We rent handling equipment to factories and warehouses, where it is treated roughly and moves to a new site every few months.
We want to add a driverless battery vehicle that drives under a loaded rack, jacks it off the floor and carries it away.

1. It carries 1,000 kg. The load's centre may lie 70 mm lengthwise and 40 mm sideways from the vehicle's middle, and 450 mm above the rack's underside.
2. Our racks have a flat underside 650 mm above the floor, 900 mm clear between the legs, and are 1,250 mm long. The vehicle must not stick out past the rack. The feet must clear the floor by 15 mm, even where it is uneven.
3. Its top rises by 50 mm within 8 seconds, without turning the rack, and it holds the load if power fails.
4. Loaded, it travels at 35 m/min or more. Without a rack, it turns on the spot in a 1,500 mm aisle.
5. Floors are dusty concrete, up to 10 mm out of flat under the vehicle, with slopes of 2 degrees.
6. Sites have magnetic guide tape and floor tags, which it must follow.
7. It works eight hours on one charge at a mean draw of 300 W. Our chargers are 48 V.
8. People walk beside it, so it must satisfy ISO 3691-4. Anyone must be able to stop it from either end, and see and hear what it is doing.
9. One fitter can change the battery, a drive wheel or any power unit without stripping the vehicle. No cable or lifting part is exposed.
10. It weighs 320 kg at most, for our vans' tail lifts.
11. We need 200 a year at a middle price: cost counts, but so does time out of service.
12. The maker is a steel fabricator with a machine shop. This volume won't pay for press tools or die-casting dies, and assembly is by hand.

## Design

**What the floor and the rack ask**

1. **Loads.** I plan for 260 kg of vehicle, so 1,260 kg or 12.4 kN in all. Pulling away up 2 degrees takes 0.43 kN for the slope, 0.25 kN for rolling at 2%, and 0.38 kN to accelerate at 0.3 m/s²: 1.06 kN, or 53 N·m at each of two 200 mm drive wheels.

2. **Envelope.** The vehicle is 1,100 x 750 mm and 630 high when lowered. That leaves 20 mm under the rack and 75 mm beside each leg. The 55 mm of lift raise the rack by 35 mm.

**Keeping grip on an uneven floor**

3. **Rockers, not springs.** On a rigid six-wheeled chassis, a hollow can unload the drive wheels. Springs would have to press both down with about 3.3 kN to match the grip I want at full load, but the empty vehicle weighs only 2.6 kN, so they would lift it off its castors. Instead, each drive wheel shares a pivoted 20 mm plate with a rear castor. The pin is 220 mm from the wheel and 165 from the castor, so the wheel takes about 43% of the pin's load, and grip grows with the payload.

4. **Three-point stance.** The front castors share a beam that pivots in the middle. With the two rocker pins, the chassis stands on three points and can't rock. A swing of 3 degrees gives 20 mm over a rocker's 385 mm.

5. **Tipping.** The rocker pins, 140 mm above the floor, are the rear tipping line. With the load 70 mm aft and raised, the load alone would tip at 9.81 x 150 / 995 = 1.5 m/s². The wheel brakes give 2 x 1.3 N·m x 40 / 0.1 m = 1,040 N, or 0.8 m/s², and an estimated 1.1 with all drag, so the front castors stay down. Sideways, the lighter rocker pin carries 2.6 kN with the load at its worst corner. A brake stop takes off about 1.0 and a 2 degree cross slope 0.8, so it stays loaded; curve speeds must be set to keep it so.

6. **Wheel drives.** A 750 W servo motor of 2.4 N·m lies lengthwise on a 40:1 right-angle reducer. At 90% efficiency it gives 86 N·m against the 53 needed. The reducer's output flange carries the wheel, which saves an axle and its bearings. Its maker must confirm it for the worst wheel load, about 2.5 kN standing.

**Lifting flat and staying up**

7. **Four screws, not a scissor.** Scissor links 600 mm long in 150 mm of height stand at 14.5 degrees, and their actuator would push 9.81 / tan 14.5 = 38 kN. Four Tr32 x 6 screws on 464 x 336 mm take the load directly. The worst carries 9.81 x (0.5 + 70/464) x (0.5 + 40/336) = 4.0 kN, plus 0.2 for the deck and its frame. The lead angle is 3.8 degrees, so the bronze nuts hold without power. The motor's brake is a second hold.

8. **One motor and one belt.** Four motors could drift apart and tilt the rack. A toothed belt ties the screws together. Load, deck and frame need 10.5 kN x 14.5 mm x tan 12.6° = 34 N·m, with friction of 0.15. The same servo motor on a 30:1 reducer gives 65. The 34 N·m needed are 840 N in a belt good for 1,800.

9. **Side loads go elsewhere.** Four hardened 30 mm posts in bronze bushes guide the frame, so that braking doesn't bend the screws. Each screw has hard stops 3 mm past both ends of travel. The upper one is a disc that sinks into a cup in the nut. With a cup 15 mm deep, 55 mm of travel would put the disc 1 mm into the lowered deck, so the cup is 20 mm deep, which leaves 4 mm. Six turns of thread remain, and the worst nut presses on them with 4,200 / (6 x π x 29 x 3) = 2.6 MPa, where handbooks allow bronze 5 or more.

10. **Frame under the screws.** Two portals of 40 x 40 x 2.5 tube stand under the screw pairs. The front posts are closer together, on the floor rails. There the top tube overhangs by 78 mm, and 4.2 kN bends it to about 80 MPa, against a yield of 235. The welds there still need a fatigue sum for a working life of lifts.

11. **Deck and bellows.** An 8 mm deck lies on the lift frame's rails. As it doesn't turn, a rectangular bellows can close the gap. It is 176 mm high because the screws, pulleys and belt fill that space.

**Rough users and quick repairs**

12. **Two side hatches.** The battery slides out through one, with 7 mm to spare above it. Servo drives, switchgear and controls stand on plates reached through both. A drive wheel slides off its pilot and drops through a 212 mm opening in the floor. The lift motor drops through another, whose cover is screwed on from below.

13. **Stopping.** A bumper 24 mm proud can't absorb a stop that takes 0.67² / (2 x 0.83) = 0.27 m. So safety-rated obstacle sensors do the stopping, with a field of 900 mm at full speed, and the bumpers are last contact switches. Each end has a latching stop button. Lamps, a screen and a sounder report the state.

14. **Cables.** Power to the wheel drives runs in a duct on one floor rail, and the lift drive's data lead in a duct on the other. Leads to the rockers have slack loops, and none goes to the deck.

**Making**

- Plates and brackets: laser cut, and bent where needed. No tooling, and a new revision costs only a file.
- Chassis and lift frame: sawn tube and plate, welded, then faced where the lift sits, since welding pulls those seats out of level.
- Rocker hubs: welded in, then bored, so that heat doesn't spoil the fit.
- Screws, posts, nuts and bushes: turned. The posts are ground after hardening.
- Wheel hubs: sand cast, as a pattern is cheap, with a moulded polyurethane tread keyed into two grooves.
- Bumpers: EPDM, pressed in a simple two-part mould.
- Bought: motors, reducers, castors, bearings, belt, pulleys, bellows, battery and electronics.

**Assembly and service**

1. Weld, face and coat the chassis. Fit rockers, beam and castors on trestles.
2. Push edging onto the cut edges beside the 48 V leads, then fit floor sensors, drives and controls.
3. Screw down the lift base with its posts, then the screw units and lift drive.
4. Set all nuts to one gauge height before the belt goes on. One tooth is 6/32 = 0.19 mm of lift, so the nearest tooth levels them within 0.1 mm.
5. Tension the belt, and fit bushes, stop discs and lift frame.
6. Lower the complete shell and screw on the motor cover from below, then fit bellows, deck, battery and hatches.
7. For greasing, raise the deck and fold the bellows down.

**Check against the brief**

- Payload of 1,000 kg: met by calculation for screws, belt and castors (about 3.2 kN standing, an estimated 4.3 in a brake stop, rated 4.9). To be proof-loaded.
- Rack fit: met, 75 mm inside each end and 20 mm under it when lowered, or 6 where a whole rocker stands 10 mm high. Foot clearance is 35 mm on a flat floor. Where a whole rocker stands 10 mm low, the three-point stance turns that into about 18 mm at the rack's outer foot. A stroke of 50 mm would leave 12 there, so it is 55 mm, which leaves 17. Treads and frame may take the 2 mm to spare, so this isn't shown: their give must be worked out and measured under load, and the stroke lengthened if it is more.
- Lift: met, 55 mm in 5.5 s at 10 mm/s, with no turning. Holding without power is to be tested.
- Speed: met, 40 m/min at 2,550 motor rpm.
- Aisle: missed with the obstacle sensors live. The diagonal of the vehicle's box is only 1,331 mm, but in a spin both sensors watch a field of at least 350 mm, which takes 1,100 + 2 x 350 = 1,800 mm. A shorter field for spins would have to be proved safe. It must stay under (1,500 - 1,100) / 2 = 200 mm in the middle and √(750² - 375²) - 550 = 99 mm at the vehicle's sides, with spins slow enough not to hurt people beside its flanks, where neither sensor looks.
- Uneven floor: met, as 3 degrees of swing give 20 mm over a rocker and 26 over the beam, against 10. Dust: to be tested. Slope: torque met, grip to be tested. With the load at its worst corner, the lighter drive wheel carries 1.1 kN and needs a grip of about 0.5. It may skid in a brake stop. The full-speed field must outreach such a stop, measured loaded down a dusty slope.
- Tape and tags: sensors fitted; tracking to be tested.
- Eight hours: met when new. I keep 10% for releasing the brakes, so 50 Ah would last only 7.2 h at 300 W. The battery has 60 Ah, which gives 48 x 60 x 0.9 / 300 = 8.6 h; how long it keeps above 8 must be checked. Below 93% of its capacity it misses the eight hours. Can you accept a short charge at a station then, or must the pack grow? Its 150 round cells of 6 Ah, 33 mm across and 71 long, stack to 284 x 330 x 132 mm in a case of 320 x 400 x 140, which fits the hatch. It slides out onto a trolley, as about 29 kg is too much for one fitter to lift. The battery and both charging points are 48 V, like the chargers, whose end voltage you must still confirm: the pack takes 54.6 V.
- People nearby: a stop button at each end, lamps and a sounder are fitted. ISO 3691-4 is to be tested, and the thin bumper is the weak spot. Missed with a rack up: its feet run 75 mm ahead of the bumper, so the sensors must then cover its full width. Without one, their field must be narrow enough to pass between the legs. The fields change only with speed and at stations, so a safe signal that a rack is up, and a proved field for each case, have to be worked out.
- Repairs: access met for battery, drive wheels, servo drives, controls and lift motor; wheel motors, their reducers and all times are to be tested. Upward, the lift motor could leave only after deck, stop discs and lift frame. So the floor plate has an opening of 100 x 165 mm under it, which passes its 80 x 92 mm, sockets included, and leaves room for a hand to reach its plugs. The vehicle stands on trestles for that, without a rack. Missed for the lift's belt and reducer: deck, stop discs and lift frame come off first. Can you accept the longer job for the belt and the reducer?
- Nothing exposed: met, as shell, bellows and deck close the sides and top. Inside, some 48 V leads pass within a few millimetres of cut edges, and need careful tying. Those edges get thin push-on nylon edging, not yet in the model, as a chafed lead can start a fire.
- Mass: to be weighed. The pieces add up to an estimated 292 kg. That is over my plan, and adds 2.5% to the loaded weight, but is under 320.
- Price: not costed; that needs quotes for 200 a year before release.

The model that follows has no field for spins, no fields that follow the rack and no quicker way to the lift's belt and reducer. I'll hold its release until all fields are proved, skidding stops included, the quotes are in, and you have answered on the belt, the reducer, the chargers and the ageing battery.

design.py (build123d, millimetres) builds the pieces and their assembly, and ends with product, the parts list, where each made piece names the folder of its shop programs. Part 1 of 4:

FILE: design.py
"""Under-ride jacking AGV: 1000 kg through 55 mm, magnetic tape guidance, differential drive. The screen end (-x) is the front."""

import math
from functools import cache

from build123d import *


# ---- Skin
LENGTH, WIDTH, HEIGHT = 1100, 750, 630
SHELL_L, SHELL_W, END_R, CORNER_R = 1052, 744, 1000, 60
SKIRT_Z, LEDGE_Z = 34, 438
SKIN = 1.5  # sheet of the shell
ROLL_FLAT = 3  # straight between the two rolled radii
SEAM_X = 400  # end walls are butt welded to the side walls here, and ground flush
WALL_H = LEDGE_Z - SKIN - SKIRT_Z
DECK_T = 8
HATCH, HATCH_Z, HATCH_SCREWS, HATCH_GAP = (460, 170), 318, (440, 148), 1
FRAME_OUT, FRAME_IN, FRAME_T = (484, 194), (424, 148), 3  # behind each hatch; its sill lies 1 below the battery tray
RECESS, RECESS_Z, RECESS_DEEP, SCREEN_LEAN = (226, 166), 326, 38, 10
BEZEL, BEZEL_T, DISPLAY = (204, 148), 12, (156, 92)
SCREEN_CUT, SCREEN_DEEP = (192, 138), 32  # standard cut-out of a 7 inch panel
WINDOW, WINDOW_Z = (80, 45), 89
BUTTON_Z, DISH_S, START_S = 377, 278, 320  # _S: measured along the wall from the middle of the end
DISH_D, DISH_DEEP, DISH_T, BUTTON_HOLE = 70, 14, 2, 22.3  # IEC 60947-5-1 panel hole
LAMP_Z, LAMP_S, LAMP_T, LENS_DEEP = 205, (254, 402), 5, 12  # the lens runs 8 further than the slot at each end, behind the wall
BUMPER_Z, BUMPER_H, BUMPER_R, BUMPER_CORNER, BUMPER_LAP, BUMPER_WALL = 47, 20, 1200, 80, 15, 2
EDGE_S, EDGE_T, EDGE_SCREWS, EDGE_LEAD_S = 378, 5, (-320, -105, 105, 320), 130  # rail inside each bumper, which runs round both corners
RIBBON_T, RIB_T, RIB_GAP = 4, 4, 1.5  # a rib behind the nose presses the ribbon switch
SOUNDER_X, SOUNDER_SCREWS = -498, ((-1, -77), (13, 0), (-1, 77))
SOUNDER_CASE, MOUTH_X, MOUTH = (40, 180, 23), -502, (18, 150, 3)  # the sounder speaks downward, into the screen's recess
GRILLE_SLOT, GRILLE_PITCH, GRILLE_COUNT = (33, 3), (7, 38), (3, 4)  # in the recess's soffit, under the sounder's mouth
GASKET_T, GASKET_WEB, GASKET_SEAT, GASKET_PLAY = 6, 5, 1, 0.2  # foam frame that seals the mouth to the soffit
CHARGE_Z, CHARGE_SCREWS, SOCKET_S, KEY_S, SOCKET_Z = 220, 70, -150, 150, 300  # rear wall
LUG_X, LUG_Y, LUG = 300, 354, (40, 28, 4)  # hold the skirt to the floor plate
BELLOWS, PLEATS, PLEAT_DEEP = (884, 640), 18, 10
FLANGE, FLANGE_T = (920, 676), 4
UPPER_FLANGE, OPENING = (890, 646), (840, 596)
END_STUD, SIDE_STUD, STUD_EAR = (452, 160), (220, 330), 26  # the upper flange hangs under the deck by eight ears, outside the bellows
BELLOWS_H = HEIGHT - DECK_T - LEDGE_Z - 2 * FLANGE_T

# ---- Chassis
FLOOR_Z, FLOOR_T = 40, 5  # its top face
TUBE, TUBE_WALL, TUBE_R = 40, 2.5, 5
SCREW_X, SCREW_Y = 232, 168  # lift screws, 58 and 42 belt pitches apart; the two portals stand under them
MID_Z, TOP_Z = 222, 358
SPINE_Y, SPINE_END, REAR_POST_Y = 70, 420, 180
CROSS_L, MID_L = 600, 400
SPINE_L = SPINE_END + SCREW_X - TUBE / 2
LOWER_POST_L, UPPER_POST_L = MID_Z - FLOOR_Z - 1.5 * TUBE, TOP_Z - MID_Z - TUBE
PAD_T, PAD_W, PAD_L, CHEEK_T, CHEEK_L = 12, 140, 150, 5, 130
LIFT_PAD, LIFT_PAD_T, LIFT_PAD_SCREWS, FACING = (30, 148), 13, 126, 2  # the lift's seats are faced by this much after welding
PILLAR_Y, PILLAR_D, PILLAR_H = 280, 20, LEDGE_Z - SKIN - TOP_Z - TUBE / 2
END_TAB = (410, SCREW_Y)  # screws of the lower flange between the portals and the ends
TRAY_Z, TRAY_T, TRAY_WINDOW, TRAY_TAB = MID_Z + TUBE / 2, 3, (240, 280), (34, 62)
APRON_Y, APRON_W, APRON_LIP, APRON_SLOPE = 340, 380, 20, 15  # the tray runs on to the hatch, and its lip slopes down as a lead-in
FENCE, FENCE_T, FENCE_Y, FENCE_PLAY, FLARE, FLARE_ANGLE = (400, 20), 3, 280, 2, 55, 20  # the battery's side guides
BATTERY, BATTERY_EAR_X, BATTERY_EAR_Z = (320, 400, 140), 187, 45
CASTOR_HOLE, MOTOR_SLOT_X, WELL_X = 192, 283, 106  # the well is open to the side, so that a wheel slides off its pilot and drops out
MOTOR_PORT, MOTOR_PORT_AT, COVER, COVER_SCREWS = (100, 165), (340, 32), (130, 195, 2), (115, 140)  # the lift motor drops out here, and a hand reaches its plugs beside it
TAPE_X, TAPE, TAPE_SCREWS = 446, (40, 190, 18), 210
TAG, TAG_SCREWS = (80, 70, 26), 100
EYE_X, EYE, EYE_SCREWS, EYE_FOOT, BRACKET_T = 478, (40, 90, 54), 60, 36, 3  # obstacle sensor, by its back
EYE_FIXINGS = 106  # its bracket's screws lie beside it, so that both come out as one

# ---- Running gear
WHEEL_D, WHEEL_W, TRACK, TREAD_T = 200, 60, 600, 12
AXLE_Z = WHEEL_D / 2
RIM_T, WEB_T, HUB_PILOT, HUB_PCD = 7, 12, 40, 63  # to the reducer's output flange
RIM_GROOVES, RIM_GROOVE_W, RIM_GROOVE_DEEP = (-14, 14), 8, 2  # key the tread to the rim
ROCKER_Y, ARM_T, PIVOT_X, SWING = 250, 20, 220, 3  # the rockers' pins are the rear tipping line
BEAM_X, CASTOR_X = 370, 385  # front and rear castors, from the drive axle
ARM_NECK = 48  # depth of the rockers and the beam where the weld of a castor's pad ends
CASTOR_H, CASTOR_D, CASTOR_TRAIL, CASTOR_SCREWS, CASTOR_PAD = 132, 100, 32, (60, 80), (90, 110)
RING_D, REDUCER_PILOT, REDUCER_PCD, REDUCER_OUT, MOTOR_IN, MOTOR_BACK = 150, 110, 130, 40, 95, 110
WHEEL_RATIO, LIFT_RATIO = 40, 30
SEAT_H, SEAT_W, SEAT_FOOT, SEAT_SCREWS, DOWEL_D = 48, 78, (112, 14), 94, 6
PIN_D, PIN_L, SPACER_L, SPACER_D = 30, 132, 8, 38
PIN_FLOAT = 0.3  # one bearing is fixed at the pin's collar, and the other floats this much each way
PIVOT_OD, PIVOT_B, PIVOT_RACE = 62, 16, 40.2  # bearing 6206, good for 11.2 kN at rest; each pair stands 104 apart
BOSS_D, BOSS_SPIGOT, BOSS_L, WELD_PLAY = 50, 44, 72, 0.4  # a hub is welded through each rocker and the beam, and grips the pin along its whole length
BOSS_SHIFT = 20  # a rocker's hub stands outboard of its plate, over the resultant of wheel and castor
BOSS_Y = BOSS_L / 2
SEAT_Y = BOSS_Y + SPACER_L
BUFFER, SOLE_FLAT = (140, 30, 6), 40
PIVOT_Z = FLOOR_Z + TUBE + PAD_T + SEAT_H
GUARD_T, GUARD_H, GUARD_HALF, GUARD_W, GUARD_SKIRT, GUARD_ANGLE, GUARD_SCREWS = 2, 108, 48, 76, 60, 50, ((-25, 85), (25, 85))
MOTOR_SQ, MOTOR_PILOT, MOTOR_PCD, MOTOR_SHAFT, MOTOR_L = 80, 70, 90, 19, 165  # 80 mm servo flange
MOTOR_NM, MOTOR_RPM, BRAKE_NM = 2.4, 3000, 1.3
MOTOR_SOCKETS = [(-32, 24), (-64, 16), (-88, 12)]  # power, encoder and brake: z, thread

# ---- Lift
STROKE, OVERRUN = 55, 3
BASE_Z, BASE_T, LANE_W, LANE_DEEP = 402, 11, 104, 1  # housings and posts stand on two faced lanes of the base, at this height
PLATE_Z = BASE_Z + LANE_DEEP  # the rest of its top face
LIFTING_X = 168  # four eye bolts, between the rails of the lift frame
GUIDE_X, GUIDE_D, GUIDE_FOOT, GUIDE_SPIGOT = 330, 30, 36, 20
THREAD_D, THREAD_ROOT, NUT_BORE, NUT_ROOT, LEAD, FLANK_PLAY = 32, 25, 26, 33, 6, 0.1  # DIN 103 Tr32 x 6
JOURNAL_D, COLLAR_D, PULLEY_SEAT = 25, 40, 35
TAPER_OD, TAPER_T = 52, 16.25  # bearing 30205
HOUSING_D, HOUSING_H, HOUSING_FLANGE, HOUSING_FLANGE_T, HOUSING_SPIGOT, HOUSING_PCD, RIB = 68, 56, 100, 12, 60, 84, (24, 29)
HOUSING_FOOT, LOCK_NUT = -9, (40, 10.5)
PULLEY_Z, SEAT_TOP, THREAD_START, SCREW_END = 59, 105, 117, -6  # above the base
KEY, KEY_DEEP, KEY_Z = (10, 8, 32), 5, 77  # DIN 6885 A
PITCH, TEETH, BELT_TEETH, BELT_W, BELT_BACK, BELT_LAND = 8, 32, 270, 30, 1.55, 0.69  # HTD 8M
PITCH_R = PITCH * TEETH / (2 * math.pi)
PULLEY_HUB, PULLEY_HUB_L, PULLEY_L, SET_Z = 60, 16, 52, 9
DRIP_WELL, DRIP_DEEP = (48, 68), 12  # in the top of each pulley; it keeps spent grease off the belt
BELT_Z = BASE_Z + PULLEY_Z + (PULLEY_HUB_L + PULLEY_L) / 2
IDLER_X, IDLER_Y, IDLER_D, IDLER_L, IDLER_SPIGOT = 252, 78, 70, 36, 16
IDLER_BORE, IDLER_OD, IDLER_B = 20, 42, 12  # bearing 6004
IDLER_Z = BELT_Z - PLATE_Z - IDLER_L / 2
HAT_T, HAT_R, HAT_L, HAT_IN, HAT_OUT, HAT_H, HAT_SCREWS = 5, 6, 100, 124, 220, 52, (50, 192)
HAT_TRAVEL = 11  # the lift drive slides this far in its slots; inward, that slackens the belt by 22
GEAR_SQ, GEAR_PILOT, GEAR_PCD, GEAR_L, GEAR_SHAFT = 90, 80, 100, 125, 22
JACK_X, JACK_Z, JACK_L, JACK_T, JACK_W, JACK_FOOT, JACK_SCREWS = 266, 40, 60, 20, 24, (76, 12), 52  # a screw pushes the lift drive out, to tension the belt
RAIL_Z, RAIL_L, RAIL_SPAN, TIE_X = HEIGHT - DECK_T - TUBE / 2, 760, 100, 280
TIE_L = 2 * SCREW_Y - RAIL_SPAN - TUBE
CORNER, CORNER_T = (180, 130), 10
NUT_Z = RAIL_Z - TUBE / 2 - CORNER_T  # top of the flanges of nuts and bushes
NUT_D, NUT_FLANGE, NUT_FLANGE_T, NUT_SPIGOT, NUT_PCD, NUT_FLOAT = 46, 72, 12, 6, 58, 0.6  # nuts and bushes float in the frame until their screws are tight
BUSH_L, NUT_CUP, STOP_D, STOP_T = 60, 20, 36, 8
NIPPLE_Z, GREASE_GROOVE = -30, (32, 8)  # a grease nipple in each nut and bush; the bush's ring groove: diameter and width
NUT_L = round(NUT_Z - BASE_Z - PULLEY_Z - PULLEY_L - OVERRUN)  # lower stop: the nut lands on its pulley
SCREW_TOP = round(NUT_Z - BASE_Z - NUT_CUP + STROKE + OVERRUN)  # upper stop: the floor of the nut's cup meets the disc on the screw
GUIDE_SHOULDER, GUIDE_TOP = NUT_Z - BASE_Z - BUSH_L - 2 * OVERRUN, SCREW_TOP + STOP_T
DECK_STUD_X, DECK_LUG, LUG_T = 120, (50, RAIL_SPAN - TUBE), 10  # the deck lies on the rails, and is bolted to four lugs that bridge them
DECK_STUD, FLANGE_STUD, STUD_NECK, STUD_PLAY = (8, 20), (5, 10), 2, 3  # ISO 13918 weld studs: thread and length; their holes clear the weld's collar
FLAG_Z, FLAG_H, FLAG_T, SWITCH_Y, SWITCH_X, SWITCH_GAP, SWITCH_FOOT, SWITCH_W, SWITCH_SET = 490, 14, 3, 25, -237, 2, 34, 44, 8

# ---- Electrics
PANEL_T, WING, WING_Y, WING_Z = 4, (198, 152), 263, 284  # four plates on the portals, whose units face the hatches
DRIVE, DRIVE_AT, DRIVE_SCREWS = (150, 100, 35), 20, (136, 70)
FOOT_T, FOOT_H, FOOT_SCREWS, CASE_H = 3, 94, 80, 64  # the small units
BLOCK_AT, CONTACTOR_AT, FUSE_AT = ((x, -22) for x in (-22, 39, 82))
CONTROLS_Z, CONTROLS_TOP = 300, (420, 58)  # the plate behind the far hatch: its board's middle, and the part that rises between the portals
RELAY_AT, MONITOR_AT, PRECHARGE_AT, CONVERTER_AT, RADIO_AT = ((x, 0) for x in (120, 166, 194, -122, -184))
DIODE_X, DIODE_Y = 340, -95  # on the floor plate
BOARD, BOARD_T, BOARD_R, BOARD_SCREWS, STANDOFF_L = (160, 100), 1.6, 3, (150, 90), 10
HEADER_PITCH, HEADER_Y = 17, 42
HEADERS = [("radio", "front lamps", "upper switch", "lower switch", "screen", "sounder", "battery", "relay"),
           ("rear lamps", "rear eye", "rear tape", "tag reader", "front eye", "front tape", "supply", "drives")]  # upper and lower row
SIDE_HEADERS = {"key": (-73, 11), "start": (-73, -11), "requests": (73, -14)}
DUCT_X, DUCT_L, DUCT_RIVETS, DUCT_T, RIVET_HOLE = 30, 320, 260, 2, 4.1

STEEL, STRONG, SHEET, C45 = "mild steel S235", "structural steel S355", "steel DC01", "steel C45"
IRON, BRONZE, ALUMINIUM = "cast iron", "phosphor bronze", "aluminium 5052-H32"
FIT, RUN, PRESS, SEAT = 0.05, 0.08, 0.04, 0.03  # on the diameter: off a spigot, off a sliding post, onto a pressed pin, off an N7 bearing seat
CLEAR = {3: 3.4, 4: 4.5, 5: 5.5, 6: 6.6, 8: 9, 10: 11}
LEAD_IN = 0.5  # chamfer at the mouth of a milled bore
CLINCH = {5: (6.4, 8.7, 2), 6: (8.7, 11, 4)}  # clinch nuts: hole, body, height
COARSE = {3: 0.5, 4: 0.7, 5: 0.8, 6: 1, 8: 1.25, 10: 1.5}
UP, DOWN = (Align.CENTER, Align.CENTER, Align.MIN), (Align.CENTER, Align.CENTER, Align.MAX)
CUT, SIDES = Mode.SUBTRACT, (-1, 1)


# ======== Shared outlines

def four(x, y):
    return [(a * x, b * y) for a in SIDES for b in SIDES]


def ring(pcd, count, start=45):
    return [(pcd / 2 * math.cos(a), pcd / 2 * math.sin(a)) for a in (math.radians(start + 360 * k / count) for k in range(count))]


def broken(points):
    """An outline whose corners with a third number are chamfered by that much."""
    out = []
    for k, p in enumerate(points):
        for q in (points[k - 1], points[(k + 1) % len(points)]) if len(p) > 2 else ():
            part = p[2] / math.dist(p[:2], q[:2])
            out.append((p[0] + (q[0] - p[0]) * part, p[1] + (q[1] - p[1]) * part))
        out += [p] * (len(p) == 2)
    return out


def half_section(points):
    """The sketch of a turned piece, from (radius, z) corners."""
    with BuildSketch(Plane.XZ) as section:
        with BuildLine():
            Polyline(*broken(points), close=True)
        make_face()
    return section.sketch


def plan(inset=0, length=SHELL_L, width=SHELL_W, bow=END_R, corner=CORNER_R):
    """Straight sides, bowed ends and round corners."""
    with BuildSketch() as outline:
        Rectangle(length, width - 2 * inset)
        for side in SIDES:
            with Locations((side * (bow - length / 2), 0)):
                Circle(bow - inset, mode=Mode.INTERSECT)
        fillet([v for v in outline.vertices() if abs(v.Y) > 1], corner - inset)
    return outline.sketch


BOW = math.asin((SHELL_W / 2 - CORNER_R) / math.hypot(END_R - CORNER_R, ROLL_FLAT)) - math.atan2(ROLL_FLAT, END_R - CORNER_R)
BREAKS = [END_R * BOW, END_R * BOW + ROLL_FLAT, END_R * BOW + ROLL_FLAT + CORNER_R * (math.pi / 2 - BOW)]  # bow, straight, corner


def on_wall(s, out=0):
    """Point and bearing of the rear wall, s along it from its middle and out from its face."""
    run = abs(s)
    turn = min(run, BREAKS[0]) / END_R
    x, y = SHELL_L / 2 - END_R * (1 - math.cos(turn)), END_R * math.sin(turn)
    flat = min(max(run - BREAKS[0], 0), ROLL_FLAT)
    more = turn + min(max(run - BREAKS[1], 0), BREAKS[2] - BREAKS[1]) / CORNER_R
    x += -flat * math.sin(turn) + CORNER_R * (math.cos(more) - math.cos(turn)) - max(run - BREAKS[2], 0)
    y += flat * math.cos(turn) + CORNER_R * (math.sin(more) - math.sin(turn))
    return x + out * math.cos(more), math.copysign(y + out * math.sin(more), s), math.copysign(more, s)


SEAM_S = BREAKS[2] + on_wall(BREAKS[2])[0] - SEAM_X


def wall_plane(s, z, out=0):
    x, y, turn = on_wall(s, out)
    return Plane((x, y, z), x_dir=(-math.sin(turn), math.cos(turn), 0), z_dir=(math.cos(turn), math.sin(turn), 0))


def band(s0, s1, inner, outer, z=0):
    """A strip that follows the wall from s0 to s1."""
    stops = sorted({s0, s1, *(way * b for b in BREAKS for way in SIDES if s0 < way * b < s1)})
    with BuildSketch(Plane.XY.offset(z)) as strip:
        with BuildLine():
            for out in (inner, outer):
                for a, b in zip(stops, stops[1:]):
                    start, middle, end = (on_wall(s, out) for s in (a, (a + b) / 2, b))
                    if abs(end[2] - start[2]) < 1e-9:
                        Line(start[:2], end[:2])
                    else:
                        ThreePointArc(start[:2], middle[:2], end[:2])
            for s in (s0, s1):
                Line(on_wall(s, inner)[:2], on_wall(s, outer)[:2])
        make_face()
    return strip.sketch


def folded(points, thickness, radius, plane):
    """The section of a bent sheet, from the corners of its middle line."""
    with BuildSketch(plane) as section:
        with BuildLine():
            FilletPolyline(*points, radius=radius + thickness / 2)
            offset(amount=thickness / 2, side=Side.BOTH)
        make_face()
        for tip, inner in ((points[0], points[1]), (points[-1], points[-2])):
            with Locations(Location(tip, math.degrees(math.atan2(tip[1] - inner[1], tip[0] - inner[0])))):
                Rectangle(thickness, 2 * thickness, align=(Align.MIN, Align.CENTER), mode=CUT)
    return section.sketch


def tabbed_opening(size, tabs):
    """The opening in a flange, with a round-ended tab that reaches each screw."""
    with BuildSketch() as opening:
        RectangleRounded(*size, 6)
        for x, y in tabs:
            across = size[0] / 2 - abs(x) > size[1] / 2 - abs(y)
            with Locations((x, y + math.copysign(30, y)) if across else (x + math.copysign(30, x), y)):
                SlotCenterToCenter(60, 24, rotation=90 * across, mode=CUT)
    return opening.sketch


# ======== Shell

LAMP_SLOTS = [(*sorted(way * s for s in LAMP_S), LAMP_Z, LAMP_T + 0.4) for way in SIDES]  # from, to, middle, height
WINDOW_SLOT = (-WINDOW[0] / 2, WINDOW[0] / 2, WINDOW_Z, WINDOW[1])
RECESS_S = END_R * math.asin(RECESS[0] / 2 / (END_R - SKIN))
EDGE_HOLES = [*((s, BUMPER_Z, CLEAR[4]) for s in EDGE_SCREWS), (EDGE_LEAD_S, BUMPER_Z, 8)]  # along, height, diameter
FRONT_SLOTS = [*LAMP_SLOTS, WINDOW_SLOT, (-RECESS_S, RECESS_S, RECESS_Z, RECESS[1])]
FRONT_HOLES = [*EDGE_HOLES, (DISH_S, BUTTON_Z, DISH_D + 0.3), (-START_S, BUTTON_Z, BUTTON_HOLE)]
REAR_SLOTS = [*LAMP_SLOTS, WINDOW_SLOT]
REAR_HOLES = [*EDGE_HOLES, *((way * DISH_S, BUTTON_Z, DISH_D + 0.3) for way in SIDES), *((s, SOCKET_Z, BUTTON_HOLE) for s in (SOCKET_S, KEY_S)), (0, CHARGE_Z, 26),
              *((0, CHARGE_Z + way * CHARGE_SCREWS / 2, CLEAR[5]) for way in SIDES)]
PILLARS, END_TABS = four(SCREW_X, PILLAR_Y), four(*END_TAB)


def end_wall(slots, holes):
    with BuildPart() as wall:
        extrude(band(-SEAM_S, SEAM_S, -SKIN, 0), WALL_H, dir=(0, 0, 1))
        for s0, s1, z, high in slots:
            extrude(band(s0, s1, -SKIN - 1, 1, z - SKIRT_Z - high / 2), high, dir=(0, 0, 1), mode=CUT)
        for s, z, d in holes:
            with Locations(wall_plane(s, z - SKIRT_Z)):
                Cylinder(d / 2, 10, mode=CUT)
    return wall.part


def make_front_wall():
    return end_wall(FRONT_SLOTS, FRONT_HOLES)


def make_rear_wall():
    return end_wall(REAR_SLOTS, REAR_HOLES)


def make_side_wall():
    with BuildPart() as wall:
        with BuildSketch():
            Rectangle(2 * SEAM_X, WALL_H, align=(Align.CENTER, Align.MIN))
            with Locations((0, HATCH_Z - SKIRT_Z)):
                RectangleRounded(HATCH[0] + 2 * HATCH_GAP, HATCH[1] + 2 * HATCH_GAP, 5 + HATCH_GAP, mode=CUT)
        extrude(amount=SKIN)
    return wall.part


def make_ledge():
    with BuildPart() as ledge:
        with BuildSketch():
            add(plan())
            add(tabbed_opening(OPENING, PILLARS + END_TABS), mode=CUT)
            with Locations(*PILLARS):
                Circle(CLEAR[5] / 2 + 0.5, mode=CUT)
            with Locations(*END_TABS):
                Circle(CLINCH[5][0] / 2, mode=CUT)
            with Locations(*[(SOUNDER_X + x, y) for x, y in SOUNDER_SCREWS]):
                Circle(CLEAR[3] / 2, mode=CUT)
        extrude(amount=SKIN)
    return ledge.part


def plate(size, thickness, holes=(), corner=0, window=None):
    """A flat rectangle with holes (x, y, diameter) and perhaps a window."""
    with BuildPart() as part:
        with BuildSketch() as outline:
            Rectangle(*size)
            if corner:
                fillet(outline.vertices(), corner)
            if window:
                RectangleRounded(*window, 2, mode=CUT)
            for x, y, d in holes:
                with Locations((x, y)):
                    Circle(d / 2, mode=CUT)
        extrude(amount=thickness)
    return part.part


def sized(places, d):
    return [(x, y, d) for x, y in places]


HATCH_HOLES = four(HATCH_SCREWS[0] / 2, HATCH_SCREWS[1] / 2)


def make_hatch():
    return plate(HATCH, SKIN, sized(HATCH_HOLES, CLEAR[5]), 5)


def make_hatch_frame():
    return plate(FRAME_OUT, FRAME_T, sized(HATCH_HOLES, CLINCH[5][0]), 5, FRAME_IN)


def make_skirt_lug():
    return plate(LUG[:2], LUG[2], [(0, LUG_Y - (SHELL_W / 2 - SKIN - LUG[1] / 2), CLINCH[5][0])])


LEAN = math.radians(SCREEN_LEAN)
SCREEN_PLATE_H = (RECESS[1] - SKIN * math.sin(LEAN)) / math.cos(LEAN)
CHEEK_X = SHELL_L / 2 - END_R + math.sqrt((END_R - SKIN) ** 2 - (RECESS[0] / 2 + SKIN) ** 2)  # where the cheeks meet the wall


def make_screen_plate():
    return plate((RECESS[0], SCREEN_PLATE_H), SKIN, window=SCREEN_CUT)


def make_recess_cheek():
    return plate((RECESS_DEEP, RECESS[1]), SKIN)


def make_recess_sill():
    with BuildPart() as sill:
        with BuildSketch():
            with Locations((-RECESS_DEEP, 0)):
                Rectangle(2 * RECESS_DEEP, RECESS[0] + 2 * SKIN, align=(Align.MIN, Align.CENTER))
            with Locations((SHELL_L / 2 - END_R - CHEEK_X, 0)):
                Circle(END_R - SKIN, mode=Mode.INTERSECT)
        extrude(amount=SKIN)
    return sill.part


def make_recess_soffit():
    """The roof of the recess, with the sounder's grille; it faces down, so that dust and drips stay out."""
    with BuildPart() as soffit:
        add(make_recess_sill())
        with BuildSketch():
            with Locations((-MOUTH_X - CHEEK_X, 0)):
                with GridLocations(*GRILLE_PITCH, *GRILLE_COUNT):
                    SlotOverall(*GRILLE_SLOT, rotation=90)
        extrude(amount=SKIN, mode=CUT)
    return soffit.part


GASKET = (MOUTH[0] + 2 * GASKET_WEB, MOUTH[1] + 2 * GASKET_WEB)


def make_sounder_gasket():
    """Self-adhesive closed-cell EPDM sponge, at its free thickness."""
    return plate(GASKET, GASKET_T, corner=3, window=MOUTH[:2])


DISH_OUT = [(DISH_D / 2, 0, 0.5), (DISH_D / 2, -5), (DISH_D / 2 - 5, -DISH_DEEP - DISH_T)]
DISH_IN = [(BUTTON_HOLE / 2, -DISH_DEEP - DISH_T), (BUTTON_HOLE / 2, -DISH_DEEP), (DISH_D / 2 - 8, -DISH_DEEP), (DISH_D / 2 - DISH_T, 0)]


def turned(profile):
    with BuildPart() as part:
        revolve(half_section(profile), Axis.Z)
    return part.part


def ring_groove(inner, outer, z0, z1):
    """What a grooving tool takes, between two diameters."""
    with BuildPart(mode=Mode.PRIVATE) as groove:
        revolve(half_section([(inner / 2, z0), (outer / 2, z0), (outer / 2, z1), (inner / 2, z1)]), Axis.Z)
    return groove.part


def make_button_dish():
    return turned(DISH_OUT + DISH_IN)


def make_lamp_lens():
    with BuildPart() as lens:
        with BuildSketch():
            add(band(LAMP_S[0] - 8, LAMP_S[1] + 8, -LENS_DEEP, -SKIN - 0.25))  # leaves a glue line
            add(band(LAMP_S[0] + 1.2, LAMP_S[1] - 1.2, -SKIN - 1, 0))  # fills the slot, flush with the wall
        extrude(amount=LAMP_T / 2, both=True)
    return lens.part


def bumper_outside():
    with BuildPart() as body:
        extrude(plan(0, LENGTH, WIDTH + 2 * BUMPER_LAP, BUMPER_R, BUMPER_CORNER), BUMPER_H / 2, both=True)
        fillet(body.edges().group_by(Axis.Z)[0] + body.edges().group_by(Axis.Z)[-1], 3)
        with Locations((SEAM_X, 0)):
            Box(LENGTH, WIDTH, 2 * BUMPER_H, align=(Align.MIN, Align.CENTER, Align.CENTER), mode=Mode.INTERSECT)
    return body.part


def bumper_room():
    """What the shell, the rail and the crush room take out of a bumper."""
    with BuildPart() as room:
        extrude(plan(BUMPER_WALL, LENGTH, WIDTH + 2 * BUMPER_LAP, BUMPER_R, BUMPER_CORNER), BUMPER_H / 2 - BUMPER_WALL, both=True)
        Box(LENGTH, SHELL_W, BUMPER_H, mode=Mode.INTERSECT)
        extrude(band(-BREAKS[2], BREAKS[2], EDGE_T + RIBBON_T + RIB_GAP, LENGTH - SHELL_L), RIB_T / 2, both=True, mode=CUT)
        extrude(plan(), 2 * BUMPER_H, both=True)
    return room.part


def make_bumper():
    with BuildPart() as bumper:
        add(bumper_outside())
        add(bumper_room(), mode=CUT)
    return bumper.part


EDGE_H, EDGE_LEAD_D = BUMPER_H - 2 * BUMPER_WALL, 5


def make_bumper_rail():
    with BuildPart() as rail:
        extrude(band(-EDGE_S, EDGE_S, 0, EDGE_T), EDGE_H / 2, both=True)
        with Locations(*[wall_plane(s, 0) for s in EDGE_SCREWS]):
            Cylinder(4 / 2, 4 * EDGE_T, mode=CUT)
        with Locations(wall_plane(EDGE_LEAD_S, 0)):
            Cylinder(EDGE_LEAD_D / 2, 4 * EDGE_T, mode=CUT)
    return rail.part


DECK_STUDS, FLANGE_STUDS = four(DECK_STUD_X, SCREW_Y), four(*END_STUD) + four(*SIDE_STUD)


def make_lower_flange():
    with BuildPart() as flange:
        with BuildSketch():
            RectangleRounded(*FLANGE, 2)
            add(tabbed_opening(OPENING, PILLARS + END_TABS), mode=CUT)
            with Locations(*PILLARS, *END_TABS):
                Circle(CLEAR[5] / 2 + 0.25, mode=CUT)
        extrude(amount=FLANGE_T)
    return flange.part


def make_upper_flange():
    """It carries only the bellows, and passes down over the lift frame."""
    with BuildPart() as flange:
        with BuildSketch():
            RectangleRounded(*UPPER_FLANGE, 2)
            with Locations((0, -END_STUD[1]), (0, END_STUD[1])):
                SlotCenterToCenter(2 * END_STUD[0], STUD_EAR)
            with Locations((-SIDE_STUD[0], 0), (SIDE_STUD[0], 0)):
                SlotCenterToCenter(2 * SIDE_STUD[1], STUD_EAR, rotation=90)
            RectangleRounded(*OPENING, 6, mode=CUT)
            with Locations(*FLANGE_STUDS):
                Circle((FLANGE_STUD[0] + STUD_PLAY) / 2, mode=CUT)
        extrude(amount=FLANGE_T)
    return flange.part


def make_deck():
    with BuildPart() as deck:
        extrude(plan(), DECK_T)
    return deck.part


# ======== Chassis

def tube(length, holes=()):
    """Box tube along x; holes (x, diameter) go through its +y wall."""
    with BuildPart() as part:
        with BuildSketch(Plane.YZ):
            RectangleRounded(TUBE, TUBE, TUBE_R)
            RectangleRounded(TUBE - 2 * TUBE_WALL, TUBE - 2 * TUBE_WALL, TUBE_R - TUBE_WALL, mode=CUT)
        extrude(amount=length / 2, both=True)
        for x, d in holes:
            with Locations((x, TUBE / 2, 0)):
                Cylinder(d / 2, 4 * TUBE_WALL, rotation=(90, 0, 0), mode=CUT)
    return part.part


VENT = [(0, 5)]
SPINE_HOLES = [(DUCT_X + way * DUCT_RIVETS / 2 + SPINE_END - SPINE_L / 2, RIVET_HOLE) for way in SIDES]


def make_spine():
    return tube(SPINE_L, SPINE_HOLES)


def make_cross_tube():
    return tube(CROSS_L)


def make_mid_tube():
    return tube(MID_L)


def make_lower_post():
    return tube(LOWER_POST_L, VENT)


def make_upper_post():
    return tube(UPPER_POST_L, VENT)


CASTORS = [(x, side * ROCKER_Y) for x in (-BEAM_X, CASTOR_X) for side in SIDES]
MOTOR_Y = ROCKER_Y - ARM_T / 2 - MOTOR_IN
TAPE_HOLES, TAG_HOLES = four(TAPE_X, TAPE_SCREWS / 2), [(way * TAG_SCREWS / 2, 0) for way in SIDES]
EYE_HOLES = four(EYE_X + EYE_FOOT - 12, EYE_FIXINGS / 2)
DIODE_HOLES = [(DIODE_X + way * FOOT_SCREWS / 2, DIODE_Y) for way in SIDES]
FLOOR_TAPS = sized(TAPE_HOLES + TAG_HOLES + EYE_HOLES + DIODE_HOLES, 4)
COVER_HOLES = four(COVER_SCREWS[0] / 2, COVER_SCREWS[1] / 2)
COVER_TAPS = [(MOTOR_PORT_AT[0] + x, MOTOR_PORT_AT[1] + y) for x, y in COVER_HOLES]


def make_floor_plate():
    with BuildSketch() as well:  # wheel, reducer and motor of one side reach through it
        inner, outer, edge = MOTOR_Y - 49, MOTOR_Y + 45, WIDTH
        Polygon((-MOTOR_SLOT_X, inner), (WELL_X, inner), (WELL_X, edge), (-WELL_X, edge), (-WELL_X, outer), (-MOTOR_SLOT_X, outer), align=None)
        fillet(well.vertices(), 10)
    with BuildPart() as floor:
        with BuildSketch():
            add(plan(SKIN + 1.5))
            add(well.sketch, mode=CUT)
            add(mirror(well.sketch, Plane.XZ, mode=Mode.PRIVATE), mode=CUT)
            with Locations(*CASTORS):
                Circle(CASTOR_HOLE / 2, mode=CUT)
            with Locations((-TAPE_X, 0), (TAPE_X, 0)):
                RectangleRounded(TAPE[0] + 2, TAPE[1] + 2, 3, mode=CUT)
            RectangleRounded(TAG[0] + 2, TAG[1] + 2, 3, mode=CUT)
            with Locations(MOTOR_PORT_AT):
                RectangleRounded(*MOTOR_PORT, 8, mode=CUT)
            for x, y, d in FLOOR_TAPS + sized(COVER_TAPS, 5) + sized(four(LUG_X, LUG_Y), CLEAR[5] + 1):
                with Locations((x, y)):
                    Circle(d / 2, mode=CUT)
        extrude(amount=FLOOR_T)
    return floor.part


def make_motor_cover():
    return plate(COVER[:2], COVER[2], sized(COVER_HOLES, CLEAR[5]), 8)


SEAT_TAPS = four(SEAT_SCREWS / 2, SEAT_Y + ARM_T / 2)
DOWEL_HOLE = DOWEL_D - 0.02  # holds the dowel by a press fit
SEAT_DOWELS = [(0, way * (SEAT_Y + ARM_T / 2)) for way in SIDES]
SEAT_HOLES = sized(SEAT_TAPS, 8) + sized(SEAT_DOWELS, DOWEL_HOLE)


def make_rocker_pad():
    """Lies on the lowest cross tube and against the post, so that the pin's pull goes straight into the tube's walls."""
    return plate((PAD_L, PAD_W), PAD_T, SEAT_HOLES)


def make_pad_cheek():
    """Closes the end of that tube under the pad, and ties the pad to the floor plate."""
    return plate((CHEEK_L, TUBE), CHEEK_T)


def make_beam_pad():
    return plate((PAD_L, PAD_W - 10), PAD_T, SEAT_HOLES, 3)


LIFT_PAD_TAPS = [(0, way * LIFT_PAD_SCREWS / 2, 8) for way in SIDES]


def make_lift_pad():
    return plate(LIFT_PAD, LIFT_PAD_T, LIFT_PAD_TAPS, 3)


PILLAR_OUT, PILLAR_TAP = [(PILLAR_D / 2, 0, 0.5), (PILLAR_D / 2, -PILLAR_H, 0.5)], 14


def tapped_end(d, depth, z=0, way=-1):
    """The corners of a blind tapped hole on the axis, from its point to its mouth at z."""
    core = (d - COARSE[d]) / 2
    drilled = depth + 3 * COARSE[d]
    return [(0, z + way * (drilled + 0.6 * core)), (core, z + way * drilled), (core, z + way * depth), (d / 2, z + way * depth), (d / 2, z)]


def make_shell_pillar():
    return turned([*tapped_end(5, PILLAR_TAP), *PILLAR_OUT, (0, -PILLAR_H)])


TRAY_NEAR = -MID_L / 2 - 3 * TRAY_T  # middle plane of the tabs
POSTS = [(-SCREW_X, -SPINE_Y), (-SCREW_X, SPINE_Y), (SCREW_X, -REAR_POST_Y), (SCREW_X, REAR_POST_Y)]


FENCE_X = BATTERY[0] / 2 + FENCE_PLAY + FENCE_T / 2  # middle plane of a guide
LIP_START = 5 - APRON_Y
DRIVER_HOLES = [(PIVOT_X + x, y - ROCKER_Y - BOSS_SHIFT) for x, y in SEAT_TAPS if x < 0]  # over two screws of the left rocker's seats


def tray_bed():
    neck = BATTERY_EAR_X - TRAY_TAB[0] / 2 - TRAY_T
    half = [(neck, 0), (neck, 5 - FENCE_Y), (APRON_W / 2, LIP_START + 5), (APRON_W / 2, LIP_START)]
    with BuildSketch() as bed:
        Rectangle(2 * SCREW_X, MID_L)
        Polygon(*[(-x, y) for x, y in half], *half[::-1], align=None)
        with Locations(*POSTS):
            RectangleRounded(TUBE + 12, TUBE + 12, 5, mode=CUT)
        RectangleRounded(*TRAY_WINDOW, 20, mode=CUT)
        with Locations(*DRIVER_HOLES):
            Circle(7.5, mode=CUT)
    return bed.sketch


def make_battery_tray():
    slope = math.radians(APRON_SLOPE)
    lip = [(LIP_START, TRAY_T / 2), (-APRON_Y, TRAY_T / 2), (-APRON_Y - APRON_LIP * math.cos(slope), TRAY_T / 2 - APRON_LIP * math.sin(slope))]
    with BuildPart() as tray:
        extrude(tray_bed(), TRAY_T)
        extrude(folded(lip, TRAY_T, TRAY_T, Plane.YZ), APRON_W / 2, both=True)
        for side in SIDES:
            tab = folded([(-MID_L / 2, TRAY_T / 2), (TRAY_NEAR, TRAY_T / 2), (TRAY_NEAR, TRAY_TAB[1])], TRAY_T, TRAY_T, Plane.YZ.offset(side * BATTERY_EAR_X))
            extrude(tab, TRAY_TAB[0] / 2, both=True)
            with Locations((side * BATTERY_EAR_X, TRAY_NEAR, BATTERY_EAR_Z)):
                Cylinder(CLINCH[6][0] / 2, 2 * TRAY_T, rotation=(90, 0, 0), mode=CUT)
    return tray.part


def make_battery_guide():
    """About its bend; the straight runs toward +y, and the mouth flares toward +x."""
    flare = math.radians(FLARE_ANGLE)
    with BuildPart() as guide:
        extrude(folded([(0, FENCE[0]), (0, 0), (FLARE * math.sin(flare), -FLARE * math.cos(flare))], FENCE_T, FENCE_T, Plane.XY), FENCE[1] / 2, both=True)
    return guide.part


def angle_bracket(width, foot, high, foot_holes, web_holes, travel=0):
    """An angle whose web stands on x = 0 to -BRACKET_T, and whose foot runs toward +x. With travel, the web's holes are upright slots."""
    with BuildPart() as bracket:
        extrude(folded([(foot, BRACKET_T / 2), (-BRACKET_T / 2, BRACKET_T / 2), (-BRACKET_T / 2, high)], BRACKET_T, BRACKET_T, Plane.XZ), width / 2, both=True)
        for x, y, d in foot_holes:
            with Locations((x, y, 0)):
                Cylinder(d / 2, 4 * BRACKET_T, mode=CUT)
        with BuildSketch(Plane.YZ):
            for y, z, d in web_holes:
                with Locations((y, z)):
                    SlotCenterToCenter(travel, d, rotation=90) if travel else Circle(d / 2)
        extrude(amount=-BRACKET_T, mode=CUT)
    return bracket.part


EYE_BRACKET = (EYE_FIXINGS + 16, EYE_FOOT, WINDOW_Z - FLOOR_Z + 20, [(EYE_FOOT - 12, way * EYE_FIXINGS / 2, CLEAR[4]) for way in SIDES],
               [*((way * EYE_SCREWS / 2, WINDOW_Z - FLOOR_Z, CLEAR[4]) for way in SIDES), (0, WINDOW_Z - FLOOR_Z, 20)])
SWITCH_HEIGHTS = [FLAG_Z - PLATE_Z - FLAG_H / 2, FLAG_Z - PLATE_Z + FLAG_H / 2 + STROKE]  # an edge of the flag reaches each at the end of the stroke
SWITCH_BRACKET = (SWITCH_W, SWITCH_FOOT, SWITCH_HEIGHTS[1] + 20, [(SWITCH_FOOT - 11, way * 12, CLEAR[5]) for way in SIDES], [(0, z, 12.5) for z in SWITCH_HEIGHTS], SWITCH_SET)


def make_sensor_bracket():
    return angle_bracket(*EYE_BRACKET)


def make_switch_bracket():
    return angle_bracket(*SWITCH_BRACKET)


def foot_holes(*places):
    return [(x, y + way * FOOT_SCREWS / 2) for x, y in places for way in SIDES]


DRIVE_HOLES, BOARD_HOLES = four(DRIVE_SCREWS[0] / 2, DRIVE_SCREWS[1] / 2), four(BOARD_SCREWS[0] / 2, BOARD_SCREWS[1] / 2)
DRIVE_TAPS, FUSE_TAPS = [(DRIVE_AT + x, y, 4) for x, y in DRIVE_HOLES], sized(foot_holes(BLOCK_AT, CONTACTOR_AT, FUSE_AT), 4)
UNIT_TAPS = sized(foot_holes(RELAY_AT, MONITOR_AT, PRECHARGE_AT, CONVERTER_AT, RADIO_AT), 4)
CONTROL_TAPS = UNIT_TAPS + sized(BOARD_HOLES, 3)
TIE_HOLES = [(60 * k, MID_Z - CONTROLS_Z, 6.5) for k in range(-3, 4)]  # for push-in cable ties


def make_drive_plate():
    return plate(WING, PANEL_T, DRIVE_TAPS, 6)


def make_fuse_plate():
    return plate(WING, PANEL_T, FUSE_TAPS, 6)


def make_control_plate():
    """About the board's middle; it ties the two portals together."""
    low, high = MID_Z - TUBE / 2 - CONTROLS_Z, TOP_Z - TUBE / 2 - 2 - CONTROLS_Z
    with BuildPart() as part:
        with BuildSketch() as outline:
            with Locations((0, low)):
                Rectangle(2 * SCREW_X + TUBE - 4, high - low, align=(Align.CENTER, Align.MIN))
            Rectangle(*CONTROLS_TOP, align=(Align.CENTER, Align.MIN))
            fillet(outline.vertices(), 4)
            for x, y, d in CONTROL_TAPS + TIE_HOLES:
                with Locations((x, y)):
                    Circle(d / 2, mode=CUT)
        extrude(amount=-PANEL_T)
    return part.part


def make_control_board():
    return plate(BOARD, BOARD_T, sized(BOARD_HOLES, 3.2), BOARD_R)


# ======== Running gear

ROCKER_BORE, DOWEL_SLIP, DOWEL_DEEP = REDUCER_PILOT + FIT, DOWEL_D + FIT, 9
REDUCER_HOLES, MOTOR_HOLES, HUB_HOLES, JACK_HOLES = ring(REDUCER_PCD, 8, 22.5), ring(MOTOR_PCD, 4), ring(HUB_PCD, 6, 30), ring(HUB_PCD, 2, 0)


SOLE = [(x, x * math.tan(math.radians(SWING)) - (SEAT_H - BUFFER[2]) / math.cos(math.radians(SWING))) for x in (SOLE_FLAT, BUFFER[0] / 2)]  # lands flat on the buffer at full swing
ROCKER_PIN = (PIVOT_X, PIVOT_Z - AXLE_Z)


def make_rocker():
    """About the wheel's axis; the pivot and the castor lie toward +x."""
    under, tip, top, back = CASTOR_H + PAD_T - AXLE_Z, CASTOR_X + CASTOR_PAD[0] / 2 - 6, AXLE_Z - 4, ROCKER_PIN[1] + 36
    sole = [(PIVOT_X + way * x, ROCKER_PIN[1] + y) for way in SIDES for x, y in SOLE[::way]]
    with BuildSketch() as arm:
        Polygon((-42, sole[0][1]), *sole, (CASTOR_X - 50, under), (tip, under), (tip, under + 26), (CASTOR_X - 45, under + ARM_NECK), (PIVOT_X - 25, back), (66, top), (-42, top), align=None)
        fillet([v for v in arm.vertices() if v.Y > under + 1], 10)
    with BuildPart() as rocker:
        with BuildSketch():
            add(arm.sketch)
            Circle(RING_D / 2)
            Circle(ROCKER_BORE / 2, mode=CUT)
            for x, y, d in [(*ROCKER_PIN, BOSS_SPIGOT + WELD_PLAY), *sized(REDUCER_HOLES, CLEAR[6]), *sized(GUARD_SCREWS, 5)]:
                with Locations((x, y)):
                    Circle(d / 2, mode=CUT)
        extrude(amount=ARM_T / 2, both=True)
        chamfer([e for e in rocker.edges().filter_by(GeomType.CIRCLE) if round(2 * e.radius) == REDUCER_PILOT], LEAD_IN)
    return rocker.part


def make_castor_beam():
    under, tip = CASTOR_H + PAD_T - PIVOT_Z, ROCKER_Y + CASTOR_PAD[1] / 2 - 6
    half = [*SOLE, (ROCKER_Y - 62, under), (tip, under), (tip, under + 24), (ROCKER_Y - 62, under + ARM_NECK), (60, 36)]
    with BuildPart() as beam:
        with BuildSketch() as outline:
            Polygon(*half, *[(-x, y) for x, y in half[::-1]], align=None)
            fillet([v for v in outline.vertices() if v.Y > under + 1], 10)
            Circle((BOSS_SPIGOT + WELD_PLAY) / 2, mode=CUT)
        extrude(amount=ARM_T / 2, both=True)
    return beam.part


def boss_outside(shift):
    """Barrel and spigot; the shoulder between them bears on the plate, whose middle lies at z = -shift."""
    shoulder = ARM_T / 2 - shift
    return [(BOSS_D / 2, BOSS_Y, 0.5), (BOSS_D / 2, shoulder), (BOSS_SPIGOT / 2, shoulder), (BOSS_SPIGOT / 2, -BOSS_Y, 0.5)]


BOSS_IN = [(PIN_D / 2, -BOSS_Y, LEAD_IN), (PIN_D / 2, BOSS_Y, LEAD_IN)]


def make_rocker_hub():
    return turned(boss_outside(BOSS_SHIFT) + BOSS_IN)


def make_beam_hub():
    return turned(boss_outside(0) + BOSS_IN)


CASTOR_HOLES = four(CASTOR_SCREWS[0] / 2, CASTOR_SCREWS[1] / 2)
CASTOR_TAPS = sized(CASTOR_HOLES, 10)


def make_castor_pad():
    return plate(CASTOR_PAD, PAD_T, CASTOR_TAPS, 8)


def seat_outline(stock=0):
    with BuildSketch() as outline:
        with Locations((0, -SEAT_H - stock)):
            Rectangle(SEAT_W, SEAT_H + stock + SEAT_W / 2, align=(Align.CENTER, Align.MIN))
            Rectangle(SEAT_FOOT[0], SEAT_FOOT[1] + stock, align=(Align.CENTER, Align.MIN))
        fillet(outline.vertices().group_by(Axis.Y)[-1], 16)
        Circle(PIVOT_OD / 2 - 4, mode=CUT)
    return outline.sketch


def make_bearing_seat():
    """About the pin; the bearing goes in at z = 0 and the foot lies toward -y."""
    with BuildPart() as seat:
        extrude(seat_outline(), ARM_T)
        Cylinder((PIVOT_OD - SEAT) / 2, PIVOT_B, align=UP, mode=CUT)
        chamfer(seat.edges().filter_by(GeomType.CIRCLE).group_by(Axis.Z)[0].sort_by(SortBy.RADIUS)[-1], LEAD_IN)
        with Locations(Plane((0, -SEAT_H, ARM_T / 2), x_dir=(1, 0, 0), z_dir=(0, -1, 0))):
            with Locations((-SEAT_SCREWS / 2, 0), (SEAT_SCREWS / 2, 0)):
                Hole(CLEAR[8] / 2, SEAT_FOOT[1])
            Hole(DOWEL_SLIP / 2, DOWEL_DEEP)
            Hole((DOWEL_SLIP - 0.2) / 2, DOWEL_DEEP + 1)
    return seat.part


CLIP_T, CLIP_SLOT, AXLE_GROOVE = 1.2, 1.3, 19  # DIN 471, 20
PIN_CLIP_T, PIN_SLOT, PIN_GROOVE = 1.5, 1.6, 28.6  # DIN 471, 30
PIN_CLIPS = (-SEAT_Y - PIVOT_B - PIN_FLOAT - PIN_SLOT, SEAT_Y + PIVOT_B)  # where each groove begins
PIN_OUT = [(PIN_D / 2, PIN_L / 2, 1), (PIN_D / 2, SEAT_Y), (SPACER_D / 2, SEAT_Y, 0.3), (SPACER_D / 2, BOSS_Y, 0.3),
           ((PIN_D + PRESS) / 2, BOSS_Y), ((PIN_D + PRESS) / 2, -BOSS_Y), (PIN_D / 2, -BOSS_Y - 0.5), (PIN_D / 2, -PIN_L / 2, 1)]

def make_pivot_pin():
    """It is pressed in until its collar meets the hub."""
    with BuildPart() as pin:
        revolve(half_section([(0, PIN_L / 2), *PIN_OUT, (0, -PIN_L / 2)]), Axis.Z)
        for z in PIN_CLIPS:
            add(ring_groove(PIN_GROOVE, SPACER_D, z, z + PIN_SLOT), mode=CUT)
    return pin.part


SPACER_OUT = [(SPACER_D / 2, SPACER_L - PIN_FLOAT, 0.3), (SPACER_D / 2, 0, 0.3)]
SPACER_IN = [(PIN_D / 2 + 0.1, 0, 0.3), (PIN_D / 2 + 0.1, SPACER_L - PIN_FLOAT, 0.3)]


def make_pivot_spacer():
    return turned(SPACER_OUT + SPACER_IN)


def make_swing_buffer():
    return plate(BUFFER[:2], BUFFER[2])


HUB_R, WEB_Z = WHEEL_D / 2 - TREAD_T, ROCKER_Y - ARM_T / 2 + REDUCER_OUT - TRACK / 2
HUB_OUT = [(HUB_R, WHEEL_W / 2), (HUB_R, -WHEEL_W / 2)]
HUB_IN = [(HUB_R - RIM_T, -WHEEL_W / 2, 1), (HUB_R - RIM_T, WEB_Z, 3), (HUB_PILOT / 2, WEB_Z, 1), (HUB_PILOT / 2, WEB_Z + WEB_T), (HUB_R - RIM_T, WEB_Z + WEB_T, 3), (HUB_R - RIM_T, WHEEL_W / 2, 1)]


def rim_grooves():
    return [ring_groove(2 * (HUB_R - RIM_GROOVE_DEEP), 2 * HUB_R, z - RIM_GROOVE_W / 2, z + RIM_GROOVE_W / 2) for z in RIM_GROOVES]


def make_wheel_hub():
    with BuildPart() as hub:
        revolve(half_section(HUB_OUT + HUB_IN), Axis.Z)
        add(rim_grooves(), mode=CUT)
        with Locations(*HUB_HOLES):
            Hole(CLEAR[6] / 2)
        with Locations(*JACK_HOLES):
            Hole(6 / 2)  # M6 jacking threads
    return hub.part


def make_wheel_tread():
    # polyurethane of 92 Shore A
    with BuildPart() as tread:
        Cylinder(WHEEL_D / 2, WHEEL_W)
        fillet(tread.edges().filter_by(GeomType.CIRCLE), 6)
        Hole(HUB_R)
        add(rim_grooves())
    return tread.part


GUARD_FLANGE_L, GUARD_LOW, GUARD_START, GUARD_BACK = 2 * GUARD_SCREWS[1][0] + 24, GUARD_SCREWS[0][1] - 8, 8, -ARM_T - GUARD_T / 2


def make_wheel_guard():
    """About the wheel's axis (y), from the rocker's outer face. Its flange lies behind the rocker, so it comes off before the wheel."""
    level, slope = GUARD_H + GUARD_T / 2, math.radians(GUARD_ANGLE)
    tip = (GUARD_HALF + GUARD_SKIRT * math.cos(slope), level - GUARD_SKIRT * math.sin(slope))
    with BuildPart() as guard:
        hood = folded([(-tip[0], tip[1]), (-GUARD_HALF, level), (GUARD_HALF, level), tip], GUARD_T, GUARD_T, Plane.XZ.offset(-GUARD_START))
        extrude(hood, GUARD_W - GUARD_START, dir=(0, 1, 0))
        extrude(folded([(GUARD_START, level), (GUARD_BACK, level), (GUARD_BACK, GUARD_LOW)], GUARD_T, GUARD_T, Plane.YZ), GUARD_FLANGE_L / 2, both=True)
        with Locations(*[(x, GUARD_BACK, z) for x, z in GUARD_SCREWS]):
            Cylinder(CLEAR[5] / 2, 4 * GUARD_T, rotation=(90, 0, 0), mode=CUT)
    return guard.part


# ======== Lift

SCREWS, GUIDES, IDLERS = four(SCREW_X, SCREW_Y), four(GUIDE_X, SCREW_Y), [(IDLER_X, way * IDLER_Y) for way in SIDES]


def belt_path(motor_x):
    """The belt's pitch line, clockwise, as (length, x, y, heading, curvature) pieces; it starts on a tooth."""
    back = -(IDLER_D / 2 + BELT_BACK)
    wheels = [(-SCREW_X, SCREW_Y, PITCH_R), (SCREW_X, SCREW_Y, PITCH_R), (IDLER_X, IDLER_Y, back), (motor_x, 0, PITCH_R),
              (IDLER_X, -IDLER_Y, back), (SCREW_X, -SCREW_Y, PITCH_R), (-SCREW_X, -SCREW_Y, PITCH_R)]
    runs, pieces = [], []
    for (x0, y0, r0), (x1, y1, r1) in zip(wheels, wheels[1:] + wheels[:1]):
        apart = math.hypot(x1 - x0, y1 - y0)
        runs.append((math.sqrt(apart**2 - (r1 - r0) ** 2), math.atan2(y1 - y0, x1 - x0) + math.asin((r1 - r0) / apart)))
    for k, (length, heading) in enumerate(runs):
        (x0, y0, r0), (x1, y1, r1), onward = wheels[k], wheels[(k + 1) % len(wheels)], runs[(k + 1) % len(runs)][1]
        pieces.append((length, x0 - r0 * math.sin(heading), y0 + r0 * math.cos(heading), heading, 0))
        pieces.append((abs(r1) * (math.copysign(1, r1) * (heading - onward) % math.tau), x1 - r1 * math.sin(heading), y1 + r1 * math.cos(heading), heading, -1 / r1))
    return pieces


MOTOR_X = GUIDE_X
for _ in range(6):  # the lift drive slides in its slots until the belt is taut
    MOTOR_X += (BELT_TEETH * PITCH - sum(piece[0] for piece in belt_path(MOTOR_X))) / 2
MOTOR_SEAT_X = round(MOTOR_X)

HOUSING_HOLES, NUT_HOLES, GEAR_HOLES = ring(HOUSING_PCD, 4), ring(NUT_PCD, 4), ring(GEAR_PCD, 4)
BASE_FIXINGS = [(x, y + way * LIFT_PAD_SCREWS / 2) for x, y in SCREWS for way in SIDES]
HAT_HOLES = four(HAT_SCREWS[0] / 2, HAT_SCREWS[1] / 2)
BASE_TAPS = [(x + u, y + v, 8) for x, y in SCREWS for u, v in HOUSING_HOLES] + [(MOTOR_SEAT_X + x, y, 8) for x, y in HAT_HOLES]
JACK_FIXINGS, LIFTING_EYES = [(JACK_X, way * JACK_SCREWS / 2) for way in SIDES], four(LIFTING_X, SCREW_Y)
BASE_TAPS += [(SWITCH_X + x, SWITCH_Y + y, 5) for x, y, _ in SWITCH_BRACKET[3]] + sized(JACK_FIXINGS, 8) + sized(LIFTING_EYES, 10)
BASE_BORES = sized(SCREWS, HOUSING_SPIGOT) + sized(GUIDES, GUIDE_SPIGOT) + sized(IDLERS, IDLER_SPIGOT)
